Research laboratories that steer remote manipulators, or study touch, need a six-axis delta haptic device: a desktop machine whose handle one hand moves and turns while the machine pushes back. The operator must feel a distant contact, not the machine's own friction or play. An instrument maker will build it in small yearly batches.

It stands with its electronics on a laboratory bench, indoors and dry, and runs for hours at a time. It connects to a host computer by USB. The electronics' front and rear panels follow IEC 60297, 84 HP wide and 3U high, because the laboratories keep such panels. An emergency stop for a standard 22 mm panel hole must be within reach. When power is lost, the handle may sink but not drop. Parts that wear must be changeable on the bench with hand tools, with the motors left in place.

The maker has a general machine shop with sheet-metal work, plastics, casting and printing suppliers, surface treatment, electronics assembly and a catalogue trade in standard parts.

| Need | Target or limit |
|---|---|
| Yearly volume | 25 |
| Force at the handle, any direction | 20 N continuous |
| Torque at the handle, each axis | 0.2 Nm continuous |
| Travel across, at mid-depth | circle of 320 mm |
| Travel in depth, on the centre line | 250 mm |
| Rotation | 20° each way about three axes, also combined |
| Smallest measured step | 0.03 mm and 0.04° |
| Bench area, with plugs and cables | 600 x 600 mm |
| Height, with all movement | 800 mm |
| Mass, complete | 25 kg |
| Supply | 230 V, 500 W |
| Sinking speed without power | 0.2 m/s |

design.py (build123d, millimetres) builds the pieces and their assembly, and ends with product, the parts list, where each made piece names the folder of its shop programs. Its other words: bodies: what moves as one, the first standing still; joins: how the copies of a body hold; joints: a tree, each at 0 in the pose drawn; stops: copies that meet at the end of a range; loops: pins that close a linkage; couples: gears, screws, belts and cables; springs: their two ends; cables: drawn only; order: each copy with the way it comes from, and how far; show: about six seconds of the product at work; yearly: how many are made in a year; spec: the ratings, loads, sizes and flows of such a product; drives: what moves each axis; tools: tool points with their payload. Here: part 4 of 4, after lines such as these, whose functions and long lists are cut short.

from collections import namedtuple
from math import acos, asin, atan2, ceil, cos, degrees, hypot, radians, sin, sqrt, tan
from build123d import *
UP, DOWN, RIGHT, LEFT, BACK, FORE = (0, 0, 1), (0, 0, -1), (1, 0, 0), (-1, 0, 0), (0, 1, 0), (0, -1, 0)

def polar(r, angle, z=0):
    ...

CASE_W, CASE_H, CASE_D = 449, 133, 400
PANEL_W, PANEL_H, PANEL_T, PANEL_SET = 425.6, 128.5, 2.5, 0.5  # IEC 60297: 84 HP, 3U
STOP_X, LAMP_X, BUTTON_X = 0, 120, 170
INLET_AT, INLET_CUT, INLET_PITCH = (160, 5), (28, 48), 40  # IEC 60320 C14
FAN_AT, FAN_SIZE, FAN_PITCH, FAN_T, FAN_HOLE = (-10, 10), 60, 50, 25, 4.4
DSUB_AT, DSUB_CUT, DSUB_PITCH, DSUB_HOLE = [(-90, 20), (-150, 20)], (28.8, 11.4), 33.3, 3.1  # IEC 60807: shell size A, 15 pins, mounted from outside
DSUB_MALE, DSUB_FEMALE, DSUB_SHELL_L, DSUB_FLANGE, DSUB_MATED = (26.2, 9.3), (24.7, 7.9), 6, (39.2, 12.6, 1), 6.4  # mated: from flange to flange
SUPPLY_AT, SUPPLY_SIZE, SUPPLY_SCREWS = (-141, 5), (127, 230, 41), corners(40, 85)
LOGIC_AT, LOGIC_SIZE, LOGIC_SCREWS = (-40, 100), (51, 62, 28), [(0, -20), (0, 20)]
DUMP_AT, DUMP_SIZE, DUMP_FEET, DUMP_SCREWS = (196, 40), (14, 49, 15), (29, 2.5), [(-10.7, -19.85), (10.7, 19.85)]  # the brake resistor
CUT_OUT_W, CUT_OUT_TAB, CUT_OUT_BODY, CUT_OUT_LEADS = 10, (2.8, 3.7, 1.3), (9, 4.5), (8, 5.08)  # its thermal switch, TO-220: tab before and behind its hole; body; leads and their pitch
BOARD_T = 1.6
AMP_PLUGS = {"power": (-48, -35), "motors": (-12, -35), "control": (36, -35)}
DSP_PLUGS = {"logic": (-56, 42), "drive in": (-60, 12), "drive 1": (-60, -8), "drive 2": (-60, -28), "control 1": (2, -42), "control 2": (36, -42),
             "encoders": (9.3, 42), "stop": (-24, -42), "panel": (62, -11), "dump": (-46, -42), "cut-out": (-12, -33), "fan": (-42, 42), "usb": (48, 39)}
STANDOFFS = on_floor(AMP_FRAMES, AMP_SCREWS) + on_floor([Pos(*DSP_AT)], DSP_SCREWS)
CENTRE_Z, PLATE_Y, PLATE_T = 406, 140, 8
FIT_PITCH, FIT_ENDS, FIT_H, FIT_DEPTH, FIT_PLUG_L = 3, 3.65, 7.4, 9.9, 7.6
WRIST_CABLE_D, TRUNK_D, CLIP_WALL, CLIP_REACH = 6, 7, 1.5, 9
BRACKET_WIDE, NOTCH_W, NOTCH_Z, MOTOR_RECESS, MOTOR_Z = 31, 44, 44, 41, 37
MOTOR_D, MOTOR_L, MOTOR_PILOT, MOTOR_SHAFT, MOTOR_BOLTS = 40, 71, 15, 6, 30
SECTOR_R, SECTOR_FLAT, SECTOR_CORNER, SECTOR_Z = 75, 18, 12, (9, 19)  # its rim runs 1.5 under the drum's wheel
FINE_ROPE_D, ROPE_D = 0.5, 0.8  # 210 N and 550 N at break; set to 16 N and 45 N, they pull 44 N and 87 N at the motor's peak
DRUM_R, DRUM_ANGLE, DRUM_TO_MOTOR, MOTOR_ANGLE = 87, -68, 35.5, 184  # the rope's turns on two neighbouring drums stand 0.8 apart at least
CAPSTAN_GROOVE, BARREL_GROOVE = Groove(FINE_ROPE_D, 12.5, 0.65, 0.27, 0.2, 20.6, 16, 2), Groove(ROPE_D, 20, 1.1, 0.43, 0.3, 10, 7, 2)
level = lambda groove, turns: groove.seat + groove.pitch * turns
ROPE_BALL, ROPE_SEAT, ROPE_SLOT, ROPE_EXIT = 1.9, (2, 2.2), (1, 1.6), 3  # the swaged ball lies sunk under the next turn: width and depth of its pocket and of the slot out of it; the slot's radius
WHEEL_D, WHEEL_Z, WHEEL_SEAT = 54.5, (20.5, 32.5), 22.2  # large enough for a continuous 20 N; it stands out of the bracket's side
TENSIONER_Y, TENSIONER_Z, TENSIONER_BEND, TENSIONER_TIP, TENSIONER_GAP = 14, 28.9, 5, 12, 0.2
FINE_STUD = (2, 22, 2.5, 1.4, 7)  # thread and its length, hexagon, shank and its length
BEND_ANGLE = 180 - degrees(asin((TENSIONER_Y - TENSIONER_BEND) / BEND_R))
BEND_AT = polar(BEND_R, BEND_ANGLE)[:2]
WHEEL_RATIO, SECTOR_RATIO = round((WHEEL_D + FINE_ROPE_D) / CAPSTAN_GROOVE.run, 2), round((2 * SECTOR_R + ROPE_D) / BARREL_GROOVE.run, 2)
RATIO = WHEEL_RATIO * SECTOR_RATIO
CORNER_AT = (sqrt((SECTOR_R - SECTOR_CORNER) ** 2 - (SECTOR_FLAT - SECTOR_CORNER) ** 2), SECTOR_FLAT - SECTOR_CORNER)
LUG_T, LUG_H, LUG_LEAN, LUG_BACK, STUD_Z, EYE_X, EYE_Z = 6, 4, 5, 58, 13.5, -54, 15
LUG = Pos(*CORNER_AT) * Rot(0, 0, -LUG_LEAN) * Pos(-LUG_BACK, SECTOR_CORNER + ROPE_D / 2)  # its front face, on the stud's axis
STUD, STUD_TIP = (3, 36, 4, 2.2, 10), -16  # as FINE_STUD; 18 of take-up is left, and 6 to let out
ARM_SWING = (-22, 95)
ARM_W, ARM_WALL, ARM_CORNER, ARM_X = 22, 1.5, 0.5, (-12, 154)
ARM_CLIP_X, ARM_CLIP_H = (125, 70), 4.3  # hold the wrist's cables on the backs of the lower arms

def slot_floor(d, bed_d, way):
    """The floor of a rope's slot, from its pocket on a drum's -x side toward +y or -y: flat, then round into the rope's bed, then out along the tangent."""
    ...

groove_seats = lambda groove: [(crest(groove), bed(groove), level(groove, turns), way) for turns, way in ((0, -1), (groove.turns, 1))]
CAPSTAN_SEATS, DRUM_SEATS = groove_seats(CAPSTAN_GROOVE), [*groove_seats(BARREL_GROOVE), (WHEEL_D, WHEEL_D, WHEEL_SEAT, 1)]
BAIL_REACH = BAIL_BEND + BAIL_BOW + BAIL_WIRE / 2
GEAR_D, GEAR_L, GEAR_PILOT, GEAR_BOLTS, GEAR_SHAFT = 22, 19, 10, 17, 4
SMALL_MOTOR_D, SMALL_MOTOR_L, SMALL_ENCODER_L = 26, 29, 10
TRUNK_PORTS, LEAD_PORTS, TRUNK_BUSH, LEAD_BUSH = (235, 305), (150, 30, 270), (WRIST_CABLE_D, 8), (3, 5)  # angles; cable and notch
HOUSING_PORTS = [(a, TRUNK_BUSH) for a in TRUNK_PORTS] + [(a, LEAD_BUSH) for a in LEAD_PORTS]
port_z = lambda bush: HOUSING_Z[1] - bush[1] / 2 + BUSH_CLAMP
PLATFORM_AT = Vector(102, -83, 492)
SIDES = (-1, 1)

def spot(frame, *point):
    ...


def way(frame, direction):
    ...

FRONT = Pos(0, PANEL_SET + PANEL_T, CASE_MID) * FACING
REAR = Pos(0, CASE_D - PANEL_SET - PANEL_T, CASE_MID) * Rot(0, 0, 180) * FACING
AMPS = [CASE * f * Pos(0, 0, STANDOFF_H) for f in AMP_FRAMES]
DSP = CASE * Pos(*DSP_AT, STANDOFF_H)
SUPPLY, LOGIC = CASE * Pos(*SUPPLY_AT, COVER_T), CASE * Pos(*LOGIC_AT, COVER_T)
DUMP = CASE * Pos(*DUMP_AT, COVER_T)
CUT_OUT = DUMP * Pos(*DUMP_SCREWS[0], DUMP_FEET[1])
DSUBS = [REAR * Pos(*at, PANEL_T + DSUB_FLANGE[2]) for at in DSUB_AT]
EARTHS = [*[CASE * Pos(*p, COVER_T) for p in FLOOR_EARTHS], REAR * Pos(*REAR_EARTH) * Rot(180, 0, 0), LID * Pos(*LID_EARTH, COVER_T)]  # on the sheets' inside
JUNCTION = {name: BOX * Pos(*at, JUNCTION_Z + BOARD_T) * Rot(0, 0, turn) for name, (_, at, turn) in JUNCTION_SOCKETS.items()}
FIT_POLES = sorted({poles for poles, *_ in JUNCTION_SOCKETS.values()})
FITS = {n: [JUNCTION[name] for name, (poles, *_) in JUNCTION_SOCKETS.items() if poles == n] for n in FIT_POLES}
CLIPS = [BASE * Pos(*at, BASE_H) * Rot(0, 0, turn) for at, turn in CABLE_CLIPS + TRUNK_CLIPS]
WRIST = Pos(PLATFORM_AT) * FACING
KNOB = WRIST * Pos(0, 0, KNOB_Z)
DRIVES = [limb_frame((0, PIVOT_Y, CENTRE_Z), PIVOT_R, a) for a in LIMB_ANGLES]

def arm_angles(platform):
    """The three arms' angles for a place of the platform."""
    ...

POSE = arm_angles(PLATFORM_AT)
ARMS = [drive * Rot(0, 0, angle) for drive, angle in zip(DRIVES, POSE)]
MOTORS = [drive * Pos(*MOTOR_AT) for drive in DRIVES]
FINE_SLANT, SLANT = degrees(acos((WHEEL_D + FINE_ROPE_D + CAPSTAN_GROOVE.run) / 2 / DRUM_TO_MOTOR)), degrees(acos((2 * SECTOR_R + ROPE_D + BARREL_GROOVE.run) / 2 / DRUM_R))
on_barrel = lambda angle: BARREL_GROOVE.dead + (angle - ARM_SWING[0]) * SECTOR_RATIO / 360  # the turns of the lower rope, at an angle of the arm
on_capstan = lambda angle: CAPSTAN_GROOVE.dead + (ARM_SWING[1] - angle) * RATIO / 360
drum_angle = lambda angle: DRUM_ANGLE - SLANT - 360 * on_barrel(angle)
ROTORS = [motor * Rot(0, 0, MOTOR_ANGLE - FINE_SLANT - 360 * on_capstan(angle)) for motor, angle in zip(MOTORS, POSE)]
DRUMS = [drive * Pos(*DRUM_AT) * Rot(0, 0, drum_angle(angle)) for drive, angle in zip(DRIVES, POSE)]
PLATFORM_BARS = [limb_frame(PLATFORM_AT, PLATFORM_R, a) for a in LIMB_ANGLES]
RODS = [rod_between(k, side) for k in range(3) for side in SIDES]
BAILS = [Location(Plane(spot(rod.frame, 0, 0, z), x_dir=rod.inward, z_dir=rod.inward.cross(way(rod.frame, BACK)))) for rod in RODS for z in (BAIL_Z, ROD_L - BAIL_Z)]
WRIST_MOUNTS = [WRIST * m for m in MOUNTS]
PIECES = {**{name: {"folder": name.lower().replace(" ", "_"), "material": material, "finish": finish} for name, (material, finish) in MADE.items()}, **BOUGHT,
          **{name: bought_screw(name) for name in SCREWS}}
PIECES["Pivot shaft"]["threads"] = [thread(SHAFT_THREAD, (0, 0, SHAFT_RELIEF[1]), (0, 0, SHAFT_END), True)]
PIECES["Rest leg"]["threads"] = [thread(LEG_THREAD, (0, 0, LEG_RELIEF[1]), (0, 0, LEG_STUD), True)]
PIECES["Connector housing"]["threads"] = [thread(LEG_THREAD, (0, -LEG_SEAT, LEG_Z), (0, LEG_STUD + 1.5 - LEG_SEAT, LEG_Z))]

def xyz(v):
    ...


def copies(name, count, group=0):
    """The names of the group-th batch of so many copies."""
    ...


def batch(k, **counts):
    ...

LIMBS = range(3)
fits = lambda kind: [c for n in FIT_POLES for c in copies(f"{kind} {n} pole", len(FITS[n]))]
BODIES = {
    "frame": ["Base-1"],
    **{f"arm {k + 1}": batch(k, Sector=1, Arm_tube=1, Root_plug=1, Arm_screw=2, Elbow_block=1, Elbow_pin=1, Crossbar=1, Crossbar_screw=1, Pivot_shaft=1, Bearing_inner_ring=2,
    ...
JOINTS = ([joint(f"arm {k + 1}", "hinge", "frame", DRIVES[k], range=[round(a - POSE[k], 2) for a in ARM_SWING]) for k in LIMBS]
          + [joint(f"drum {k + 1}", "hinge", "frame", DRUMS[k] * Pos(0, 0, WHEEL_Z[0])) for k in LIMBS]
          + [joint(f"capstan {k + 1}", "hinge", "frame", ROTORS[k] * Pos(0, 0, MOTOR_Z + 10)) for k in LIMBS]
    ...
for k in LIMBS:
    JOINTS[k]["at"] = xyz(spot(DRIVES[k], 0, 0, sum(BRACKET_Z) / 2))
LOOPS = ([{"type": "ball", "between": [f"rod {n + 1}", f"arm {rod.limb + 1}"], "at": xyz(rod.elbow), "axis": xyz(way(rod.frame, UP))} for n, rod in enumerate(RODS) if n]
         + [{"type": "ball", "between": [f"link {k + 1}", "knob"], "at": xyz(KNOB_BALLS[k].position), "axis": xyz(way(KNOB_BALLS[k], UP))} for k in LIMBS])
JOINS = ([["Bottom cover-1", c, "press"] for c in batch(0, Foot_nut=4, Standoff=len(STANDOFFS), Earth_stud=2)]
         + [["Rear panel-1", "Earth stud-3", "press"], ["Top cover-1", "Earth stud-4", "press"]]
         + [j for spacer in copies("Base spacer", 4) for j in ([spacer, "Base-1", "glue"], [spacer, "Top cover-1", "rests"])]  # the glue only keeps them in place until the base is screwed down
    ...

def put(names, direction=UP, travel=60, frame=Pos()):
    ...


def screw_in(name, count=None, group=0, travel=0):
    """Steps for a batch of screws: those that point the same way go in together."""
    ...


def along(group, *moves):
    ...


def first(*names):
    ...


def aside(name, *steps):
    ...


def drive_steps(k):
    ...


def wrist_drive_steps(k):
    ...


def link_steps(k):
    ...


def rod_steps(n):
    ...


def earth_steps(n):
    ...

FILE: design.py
ORDER = [step for steps in (
    first("Bottom cover-1"), put(copies("Foot nut", 4), UP, 10), put(copies("Standoff", len(STANDOFFS)), DOWN, 25), put(copies("Case foot", 4), DOWN, 15), screw_in("Foot screw"),
    earth_steps(0), earth_steps(1), put(["Drive supply-1", "Logic supply-1"]), screw_in("Supply screw"), screw_in("Logic screw"),
    put("Brake resistor-1"), put("Thermal switch-1", UP, 20), screw_in("Resistor screw"), put(copies("Resistor nut", 2), DOWN, 8),
    put(copies("Amplifier board", 2)),
    *[aside(name, first(f"Rail-{n + 1}"), put(f"Corner post-{n + 1}", LEFT, 20), put(f"Corner post-{n + 2}", RIGHT, 20), put(f"Rail-{n + 2}", DOWN, 20), screw_in("Rail screw", 4, n // 2))
      for n, name in ((0, "front frame"), (2, "rear frame"))],
    aside("case frame", first("Side panel-1"), put("@front frame", RIGHT, 30), put("@rear frame", RIGHT, 30), put("Deck beam-1", RIGHT, 30), screw_in("Side screw", 5, 0),
          put("Side panel-2", RIGHT, 30), screw_in("Side screw", 5, 1)),
    put("@case frame", UP, 80), screw_in("Floor screw"), put(copies("Bench block", 2), DOWN, 15), screw_in("Block screw"), put("Processor board-1", UP, 40), screw_in("Board screw", travel=CASE_H),
    aside("front", first("Front panel-1"), put(["Stop switch-1", "Stop button-1"], FORE), put(["Force button-1", "Status lamp-1"], FORE), put(["Stop nut-1", "Button nut-1", "Lamp nut-1"], BACK)),
    aside("rear", first("Rear panel-1"), earth_steps(2), put("Mains inlet-1", BACK), screw_in("Inlet screw"), put(copies("Inlet nut", 2), FORE, 10),
          put("Fan-1", FORE), screw_in("Fan screw"), put(copies("Fan nut", 4), FORE, 10),
          put(["Motor socket-1", "Encoder socket-1"], BACK, 20), put(copies("Jack post", 4), BACK, 15), put(copies("Jack nut", 4), FORE, 15)),
    put("@front", FORE), put("@rear", BACK), screw_in("Panel screw"), aside("lid", first("Top cover-1"), earth_steps(3)), put("@lid"), screw_in("Lid screw"),
    aside("junction", first("Junction board-1"), put(fits("Socket"), UP, 15)),
    aside("box", first("Junction box-1"), put("@junction", DOWN, 25), put(copies("Junction screw", 4), DOWN, 15)),
    *[drive_steps(k) for k in LIMBS],
    aside("calibration", first("Calibration post-1"), put("Calibration tip-1", FORE, 20)),
    aside("plate", first("Plate-1"), put("Column head-1", BACK, 30), screw_in("Head screw"), put("@calibration", FORE, 20), screw_in("Post screw")),
    *[link_steps(k) for k in LIMBS], *[wrist_drive_steps(k) for k in LIMBS],
    aside("pivot", first("Output plate-1"), put("Ball seat-1", BACK, 20), put("Centre post-1", BACK, 20), put("Ball cap-1", BACK, 80), screw_in("Ball cap screw")),
    aside("wrist", first("Wrist body-1"), put("Wrist dowel-1", BACK, 15), *[put(f"@wrist drive {k + 1}", FORE, 70) for k in LIMBS], screw_in("Mount screw"),
          put("@pivot", FORE, 80), screw_in("Centre screw"),
          *[screw_in("Rod end screw", 1, 2 * k + 1) for k in LIMBS], put("Knob-1", FORE, 30), screw_in("Knob screw")),
    aside("housing", first("Connector housing-1"), put("Wrist splice-1", FORE, 20), put(batch(0, Trunk_bush=2, Lead_bush=3), FORE, 15), put("Rest leg-1", DOWN, 15), put("Leg pad-1", DOWN, 10)),
    aside("platform", first("Platform-1"), *[put(f"Crossbar-{k + 4}", DOWN, 45, PLATFORM_BARS[k]) + screw_in("Crossbar screw", 1, k + 3) for k in LIMBS],
          put("@wrist", FORE, 30), screw_in("Wrist screw"), put("@housing", BACK, 20), screw_in("Housing screw")),
    *[rod_steps(n) for n in range(6)],
    aside("device", first("Base-1"), put(copies("Base spacer", 4), DOWN, 10), put("@box"), screw_in("Box screw"),
          *[put(plug, BACK, 12, socket) for plug, socket in zip(fits("Plug"), [f for n in FIT_POLES for f in FITS[n]])],
          put(batch(0, Cable_clip=2, Trunk_clip=2), UP, 15), screw_in("Clip screw"), put("Column foot-1"), screw_in("Flange screw"), put("Column-1", FORE, 40), put("Foot cap-1", FORE, 40), screw_in("Clamp screw", 4, 0),
          put("@plate", FORE, 60), put("Head cap-1", BACK, 40), screw_in("Clamp screw", 4, 1),
          *[along(f"@drive {k + 1}", *[way(DRIVES[k], move) for move in ((0, -9, 0), (60, 0, 0), (0, -200, 0))]) + screw_in("Bracket screw", 2, k) for k in LIMBS],
          put("@rod 1", LEFT, 60, RODS[0].frame), along("@platform", way(RODS[0].frame, (10, 0, 0)), way(RODS[0].frame, (0, 0, 80))),
          *[along(f"@rod {n + 1}", way(rod.frame, (-10, 0, 0)), way(DRIVES[rod.limb], (90, 0, 0))) for n, rod in enumerate(RODS) if n],
          [{"put": copies("Tie spring", 6), "in_place": "opened"}]),  # the springs are stretched and hooked on to the bails
    put("@device"), screw_in("Base screw"), put(["Motor plug-1", "Encoder plug-1"], BACK, 20), screw_in("Plug screw"),
) for step in steps]


# ---- cables
def cable(d, finish, *runs):
    """A cable through runs of points, each run (body, frame, point, ...), heading smoothly from one to the next."""
    points = [(body, spot(frame, *p)) for body, frame, *some in runs for p in some]
    legs = [(b[1] - a[1]).normalized() for a, b in zip(points, points[1:])]
    headings = [(a + b).normalized() for a, b in zip(legs[:1] + legs, legs + legs[-1:])]
    return {"d": d, "finish": finish, "through": [[body, [round(c, 2) for c in p], [round(c, 3) for c in h]] for (body, p), h in zip(points, headings)]}


def fixed(frame, *points):
    return ("frame", frame, *points)


def coil(r, start, sweep, z0, z1, each_turn=4):
    count = max(round(abs(sweep) / 360 * each_turn), 1)
    return [polar(r, start + sweep * n / count, z0 + (z1 - z0) * n / count) for n in range(count + 1)]


runs_on = lambda side, lower, slant: lower + (1 + slant / 180) * (side > 0)  # in turns from the lower seat; a turn of groove stays empty between the two ropes


def out_of_seat(rope_d, d, bed_d, z, way):
    """A rope's way from its ball through the slot to its bed."""
    _, bend, meet, _ = slot_floor(d, bed_d, way)
    return [(ROPE_SEAT[1] - ROPE_BALL / 2 - d / 2, 0, z), (bend.X - rope_d / 2, bend.Y, z), meet * (1 + rope_d / bed_d) + (0, 0, z)]


def in_groove(groove, side, start):
    """The way of the lower (-1) or upper (1) rope on a grooved drum, from where it runs on to its ball."""
    end = groove.turns * (side > 0) - side / 4
    return coil(groove.run / 2, 180 + 360 * start, 360 * (end - start), level(groove, start), level(groove, end), 8) + out_of_seat(groove.rope, *groove_seats(groove)[side > 0])[::-1]


def rope(k, side):
    """One of the second stage's two ropes: from the eye (-1) or the stud (1) over the sector's rim, and round the barrel."""
    turns = lambda angle: runs_on(side, on_barrel(min(max(angle, ARM_SWING[0]), ARM_SWING[1])), SLANT)
    anchor = spot(LUG, STUD_TIP + STUD[1] + STUD[4], 0, STUD_Z) if side > 0 else Vector(EYE_X - 7, SECTOR_FLAT + ROPE_D / 2, EYE_Z)
    round_corner = [(side * (CORNER_AT[0] + x), CORNER_AT[1] + y, anchor.Z) for x, y, _ in (polar(SECTOR_CORNER + ROPE_D / 2, a) for a in (90 - LUG_LEAN, 55, 30))]
    start, leave = 95 * side - 90, DRUM_ANGLE + side * SLANT
    along_rim = [polar(SECTOR_R + ROPE_D / 2, a, level(BARREL_GROOVE, turns(leave - a))) for a in (start + (leave - POSE[k] - start) * n / 12 for n in range(13))]
    return cable(ROPE_D, "stainless steel", (f"arm {k + 1}", ARMS[k], tuple(anchor), *round_corner, *along_rim), (f"drum {k + 1}", DRUMS[k], *in_groove(BARREL_GROOVE, side, turns(POSE[k]))))


def fine_rope(k, side):
    """One of the first stage's two ropes: from the tensioner (-1) or the wheel's seat (1) round the wheel, and round the capstan."""
    if side > 0:
        limit, anchor, z, lead_in = ARM_SWING[1], 150, WHEEL_SEAT, out_of_seat(FINE_ROPE_D, *DRUM_SEATS[2])
    else:
        limit, anchor, z = ARM_SWING[0], BEND_ANGLE, TENSIONER_Z
        lead_in = [(TENSIONER_TIP - FINE_STUD[1] - FINE_STUD[4], TENSIONER_Y, z), *[Vector(BEND_AT) + polar(TENSIONER_BEND, a, z) for a in (90, 112, 134)]]
    sweep = side * (anchor + drum_angle(limit) - MOTOR_ANGLE - side * FINE_SLANT) % 360 + abs(limit - POSE[k]) * SECTOR_RATIO
    turns = runs_on(side, on_capstan(POSE[k]), FINE_SLANT)
    wheel = coil((WHEEL_D + FINE_ROPE_D) / 2, anchor, -side * sweep, z, level(CAPSTAN_GROOVE, turns), 24)
    return cable(FINE_ROPE_D, "stainless steel", (f"drum {k + 1}", DRUMS[k], *lead_in, *wheel), (f"capstan {k + 1}", ROTORS[k], *in_groove(CAPSTAN_GROOVE, side, turns)))


PLUG_TOP = 17  # of a mated plug, above its board
to_junction = lambda name, *ways: fixed(JUNCTION[name], *ways, (0, FIT_PLUG_L + 8, FIT_H / 2), (0, FIT_PLUG_L, FIT_H / 2))
FROM_ABOVE = ((0, 22, 50), (0, 33, 26), (0, 28, 9))
in_clip = lambda n, d, way=1: fixed(CLIPS[n], *[(CLIP_REACH, way * y, d / 2 + CLIP_WALL) for y in (-6, 0, 6)])
on_amp = lambda n, name, lift=0: spot(AMPS[n], *AMP_PLUGS[name], BOARD_T + PLUG_TOP + lift)
on_dsp = lambda name, lift=0: spot(DSP, *DSP_PLUGS[name], BOARD_T + PLUG_TOP + lift)
terminal = lambda frame, size, x, lift=0: spot(frame, x, size[1] / 2 - 6, size[2] / 2 + lift)
behind = lambda at, depth, frame=REAR: spot(frame, *at, -depth)
off_earth = lambda n, x, y: [spot(EARTHS[n], x, y, 0.8), spot(EARTHS[n], 3 * x, 3 * y, 20)]
wire = lambda d, finish, *points: cable(d, finish, fixed(Pos(), *points))
MOTOR_WAYS = ([(52, 275, 470), (8, 280, 390), (-22, 285, 290)], [(-95, 262, 385), (-40, 270, 352), (-26, 274, 295)], [(20, 258, 300), (-24, 264, 272)])
ENCODER_WAYS = ([(96, 268, 470), (40, 284, 390), (34, 290, 290)], [(-126, 252, 436), (-70, 275, 400), (-8, 294, 350), (30, 284, 285)], [(27, 259, 257), (32, 274, 252), (58, 277, 234)])
at_port = lambda n, *radii: [polar(r, HOUSING_PORTS[n][0], port_z(HOUSING_PORTS[n][1])) for r in radii]
IN_CLIPS = [(x + dx, -ARM_W / 2 - ARM_CLIP_H, 0) for x in ARM_CLIP_X for dx in (12, 0, -12)]
WRIST_SOCKET = -GEAR_L - SMALL_MOTOR_L - SMALL_ENCODER_L / 2

# Earth: inlet -> a stud of its own in the bottom cover; from a second stud to both supplies, the rear panel and the lid.
#   Frame, sides and front panel are bonded through their screws' bare seats.
# Rails: mains 110-240 V, 6.3 A fuse in the inlet -> both supplies.
#   36 V, 14 A: drive supply -> processor board "drive in" -> 8 A fuse -> soft-start transistor -> two force-guided relays in series -> "drive 1", "drive 2" -> the amplifier boards' "power".
#   What the hand feeds back goes, from 39.5 V, through the processor board's chopper and "dump" into the brake resistor.
#   The thermal switch on the resistor's foot ("cut-out") feeds the coils of both relays: at 70 C it takes the 36 V off the rail, whatever the chopper does.
#   5 V, 3 A: logic supply -> processor board "logic" -> relay coils, six encoders, fan, lamp; 3.3 V, 0.2 A from the board's regulator -> processor.
# Each bridge is four 60 V 35 A transistors on its amplifier board, with a current trip of its own; the processor limits the force at the knob to 25 N.
# Arm motors 1-3 (3 A, tripped at 3.2 A): bridges 1-3 on amplifier 1 -> shunt -> brake relay -> motor socket -> motor trunk -> junction board -> motor leads.
# Wrist motors 1-3 (0.6 A, 1.2 A peak): bridges 4-6 on amplifier 2 -> shunt -> brake relay -> motor socket -> motor trunk -> junction board -> left wrist cable -> splice -> leads.
# Encoders 1-6: encoder leads or right wrist cable -> junction board -> encoder trunk -> encoder socket -> processor board "encoders" -> six timer inputs.
# Brakes: on a stop, a watchdog fault or loss of mains the brake relays fall and lay each winding on 1 ohm; the wrist then sinks at about 0.15 m/s.
# Stop button: each of its two closed contacts feeds one force-guided relay ("stop"); either takes the 36 V off both amplifiers,
#   and the processor reads both relays' break contacts and the rail before it starts again.
# Force button and status lamp: processor board "panel". Fan: processor board "fan". Host: USB socket on the processor board, with a TVS array and a sense of the host's 5 V.
CABLES = [
    *[stage(k, side) for stage in (rope, fine_rope) for k in LIMBS for side in SIDES],
    *[cable(4, "black rubber", fixed(MOTORS[k], (-24, 0, MOTOR_Z + MOTOR_L - 7), (-34, 0, MOTOR_Z + MOTOR_L - 7)), fixed(Pos(), *MOTOR_WAYS[k]), to_junction(f"motor {k + 1}", *FROM_ABOVE)) for k in LIMBS],
    *[cable(2.5, "black rubber", fixed(MOTORS[k], (-29, 0, MOTOR_Z + MOTOR_L + 8), (-37, 0, MOTOR_Z + MOTOR_L + 8)), fixed(Pos(), *ENCODER_WAYS[k]), to_junction(f"encoder {k + 1}", *FROM_ABOVE[k // 2:])) for k in LIMBS],
    *[cable(LEAD_BUSH[0], "black rubber", ("platform", WRIST_MOUNTS[k], (0, -16, WRIST_SOCKET), (0, -24, WRIST_SOCKET + 6), (0, -28, -24)),
            ("platform", WRIST, *at_port(k + 2, 27, 21, 15, 11.8))) for k in LIMBS],
    cable(WRIST_CABLE_D, "black rubber", ("platform", WRIST, *at_port(0, 11.8, 16, 23), (-20, -48, -15), (-26, -80, -19), (-44, -119, -25), (-90, -168, -38)),
          ("arm 2", ARMS[1], (177, 89, -67), (180, 20, -42), (168, -16, -12), *IN_CLIPS, (20, -24, -4)),
          fixed(Pos(), (-88, 228, 285), (-64, 275, 262), (-62, 303, 215)), in_clip(0, WRIST_CABLE_D),
          fixed(Pos(), (-116, 298, 204), (-116, 274, 226), (-96, 255, 210)), to_junction("wrist motors", (0, 36, 6))),
    cable(WRIST_CABLE_D, "black rubber", ("platform", WRIST, *at_port(1, 11.8, 16, 23), (27, -38, -16), (47, -68, -25), (85, -105, -48)),
          ("arm 3", ARMS[2], (170, 92, -51), (190, 30, -17), (176, -10, 4), *IN_CLIPS, (25, -24, -4)),
          fixed(Pos(), (140, 232, 370), (150, 290, 345), (124, 290, 260), (104, 258, 202)), in_clip(1, WRIST_CABLE_D, -1), to_junction("wrist encoders")),
    *[cable(TRUNK_D, "black rubber", fixed(DSUBS[n], (0, 0, DSUB_MATED + 33), (0, 0, DSUB_MATED + 53)),
            fixed(Pos(), (-DSUB_AT[n][0] - 12, 485, 118), (-DSUB_AT[n][0] - 50, 455, 160), (JUNCTION[name].position.X + 8, 385, 186)), in_clip(n + 2, TRUNK_D, 2 * n - 1), to_junction(name))
      for n, name in enumerate(("motor trunk", "encoder trunk"))],
    *[wire(2.4, colour, behind((INLET_AT[0] + dx, INLET_AT[1]), 25.5), terminal(SUPPLY, SUPPLY_SIZE, x, 26), terminal(SUPPLY, SUPPLY_SIZE, x)) for colour, dx, x in (("brown plastic", 7, -50), ("blue plastic", -7, -40))],
    *[wire(2, colour, terminal(SUPPLY, SUPPLY_SIZE, x), terminal(SUPPLY, SUPPLY_SIZE, x + 4, 32), (-100, 340, 72), terminal(LOGIC, LOGIC_SIZE, to, 28), terminal(LOGIC, LOGIC_SIZE, to))
      for colour, x, to in (("brown plastic", -50, -18), ("blue plastic", -40, -10))],
    wire(2.4, "green plastic", *off_earth(0, -4, 0), (-160, 356, 56), behind((INLET_AT[0], INLET_AT[1] - 14), 25.5)),
    *[wire(2.4, "green plastic", *off_earth(1, *side), *ends) for side, ends in (
        ((-4, 0), [(-150, 335, 56), terminal(SUPPLY, SUPPLY_SIZE, -30, 14), terminal(SUPPLY, SUPPLY_SIZE, -30)]),
        ((4, 0), [(-60, 345, 48), terminal(LOGIC, LOGIC_SIZE, -2, 14), terminal(LOGIC, LOGIC_SIZE, -2)]),
        ((0, 4), off_earth(2, -4, 0)[::-1]), ((0, -4), [(-70, 300, 85), (-85, 290, 112), *off_earth(3, 4, 0)[::-1]]))],
    *[wire(3, colour, terminal(SUPPLY, SUPPLY_SIZE, x), terminal(SUPPLY, SUPPLY_SIZE, x + 4, 30), (-20, 335 + dy, 78), on_dsp("drive in", 22) + (-6, dy, 0), on_dsp("drive in") + (0, dy, 0)) for colour, x, dy in (("red plastic", 30, 2), ("black plastic", 45, -2))],
    *[wire(1.8, colour, terminal(LOGIC, LOGIC_SIZE, x), terminal(LOGIC, LOGIC_SIZE, x + 2, 26), (30, 355 + dy, 62), on_dsp("logic", 14) + (-3, dy, 0), on_dsp("logic") + (0, dy, 0)) for colour, x, dy in (("red plastic", 10, 1.2), ("black plastic", 18, -1.2))],
    *[wire(5, "grey plastic", on_dsp(f"drive {n + 1}"), on_dsp(f"drive {n + 1}", 26) + (-4, -8, 0), on_amp(n, "power", 32) + (0, 18, 0), on_amp(n, "power")) for n in (0, 1)],
    *[wire(1, "grey plastic", on_dsp(f"control {n + 1}"), on_dsp(f"control {n + 1}", 45) + (0, -15, 0), on_amp(n, "control", 52) + (8, 30, 0), on_amp(n, "control")) for n in (0, 1)],
    *[wire(6, "black rubber", on_amp(n, "motors"), on_amp(n, "motors", 55) + (0, 25, 0), behind((DSUB_AT[0][0] - 7 * s, DSUB_AT[0][1]), 60), behind((DSUB_AT[0][0] - 7 * s, DSUB_AT[0][1]), 6.5)) for n, s in enumerate(SIDES)],
    wire(1, "grey plastic", on_dsp("encoders"), on_dsp("encoders", 22) + (4, -14, 0), behind(DSUB_AT[1], 28), behind(DSUB_AT[1], 6.5)),
    wire(2, "red plastic", on_dsp("dump") + (1.5, 0, 0), on_dsp("dump", 10) + (6, -10, 0), spot(DUMP, -50, 48, 30), spot(DUMP, -8, 46, 14), spot(DUMP, 0, DUMP_SIZE[1] / 2 + 10, DUMP_SIZE[2] / 2)),
    wire(2, "black plastic", on_dsp("dump") - (1.5, 0, 0), on_dsp("dump", 12) + (2, -14, 0), spot(DUMP, -50, 42, 30), spot(DUMP, -20, -10, 22), spot(DUMP, -8, -46, 14), spot(DUMP, 0, -DUMP_SIZE[1] / 2 - 10, DUMP_SIZE[2] / 2)),
    *[wire(1.2, "white plastic", on_dsp("cut-out") + (s, 0, 0), on_dsp("cut-out", 10) + (4 + s, -10, 0), spot(CUT_OUT, -48, 30 - 3 * s, 20), spot(CUT_OUT, -34, 4 - s * CUT_OUT_LEADS[1] / 2, 5),
           spot(CUT_OUT, -CUT_OUT_TAB[1] - CUT_OUT_BODY[0] - CUT_OUT_LEADS[0], -s * CUT_OUT_LEADS[1] / 2, CUT_OUT_BODY[1] / 2)) for s in SIDES],
    wire(3.5, "grey plastic", on_dsp("stop"), on_dsp("stop", 50) + (-10, -25, 0), (58, 150, 100), behind((STOP_X, 0), 70, FRONT), behind((STOP_X, 0), 42 - PANEL_T, FRONT)),
    *[wire(3, "grey plastic", on_dsp("panel") + (0, dy, 0), on_dsp("panel", 35) + (0, dy - 22, 0), (186 + 2 * dy, 150, 84), behind((x, 0), depth + 28, FRONT), behind((x, 0), depth - PANEL_T, FRONT)) for x, depth, dy in ((BUTTON_X, 30, 2), (LAMP_X, 16, -2))],
    *[wire(1.2, colour, on_dsp("fan") + (dx, 0, 0), on_dsp("fan", 22) + (dx - 8, 0, 0), *[behind((FAN_AT[0] - FAN_SIZE / 2 - out, FAN_AT[1] - 10 - dx), 12) for out in (14, 0)])
      for colour, dx in (("red plastic", -1.2), ("black plastic", 1.2))],
]


def reach_for(x, y, z, seconds=1, cranks=(0, 0, 0)):
    arms = {f"arm {k + 1}": round(a - POSE[k], 1) for k, a in enumerate(arm_angles(Vector(x, PLATE_Y - y, CENTRE_Z + z)))}
    return {"move": {**arms, **{f"crank {k + 1}": a for k, a in enumerate(cranks)}}, "seconds": seconds}


MOTOR_TORQUE, MOTOR_PEAK = 0.18, 0.192  # Nm at 3 A, and at the 3.2 A at which the amplifier trips
product = {
    "name": "Six-axis delta haptic device",
    "yearly": 25,
    "pieces": PIECES,
    "bodies": BODIES,
    "joins": JOINS,
    "joints": JOINTS,
    "loops": LOOPS,
    # Each stage's rope is fast on both of its drums.
    "couples": [couple for k in (1, 2, 3) for couple in ({"follows": f"drum {k}", "drive": f"arm {k}", "ratio": -SECTOR_RATIO, "cable": True},
                                                         {"follows": f"capstan {k}", "drive": f"drum {k}", "ratio": -WHEEL_RATIO, "cable": True})],
    "stops": [{"joint": f"arm {k + 1}", "at": at, "between": [f"Sector-{k + 1}", f"Stop buffer-{k + 1}"]} for k in LIMBS for at in JOINTS[k]["range"]],
    "springs": [{"copy": f"Tie spring-{2 * k + e + 1}", **{end: [f"rod {n + 1}", xyz(spot(BAILS[2 * n + e], BAIL_REACH, 0, 0))] for end, n in (("from", 2 * k), ("to", 2 * k + 1))}}
                for k in LIMBS for e in (0, 1)],
    "drives": [{"joint": f"arm {k}", "by": [f"Arm motor-{k}", f"Arm motor shaft-{k}"], "rated": round(MOTOR_TORQUE * RATIO, 1), "peak": round(MOTOR_PEAK * RATIO, 1), "speed": 600} for k in (1, 2, 3)]
    + [{"joint": f"crank {k}", "by": [f"Wrist gearhead-{k}", f"Wrist motor shaft-{k}"], "rated": 0.29, "peak": 0.58, "speed": 1200} for k in (1, 2, 3)],
    "tools": [{"on": "Knob-1", "at": xyz(KNOB.position), "payload_kg": 2}],
    "cables": CABLES,
    "order": ORDER,
    "show": [reach_for(-120, 220, 70), reach_for(-60, 220, -100), reach_for(130, 220, -50), reach_for(0, 385, 0), reach_for(0, 130, 0),
             reach_for(0, 230, 0, 0.5, (18, -18, 8)), reach_for(0, 230, 0, 0.5, (-3, 0, 28)), reach_for(0, 230, 0, 0.5, (-24, -25, 0)), reach_for(50, 230, 40, 0.6, (0, 33, 12)),
             reach_for(PLATFORM_AT.X, PLATE_Y - PLATFORM_AT.Y, PLATFORM_AT.Z - CENTRE_Z, 0.8)],
    "spec": {"grams": 21000, "volts": 230, "watts": 500, "loads": [{"on": "Knob-1", "newtons": 20, "way": [1, 0, 0]}]},
}
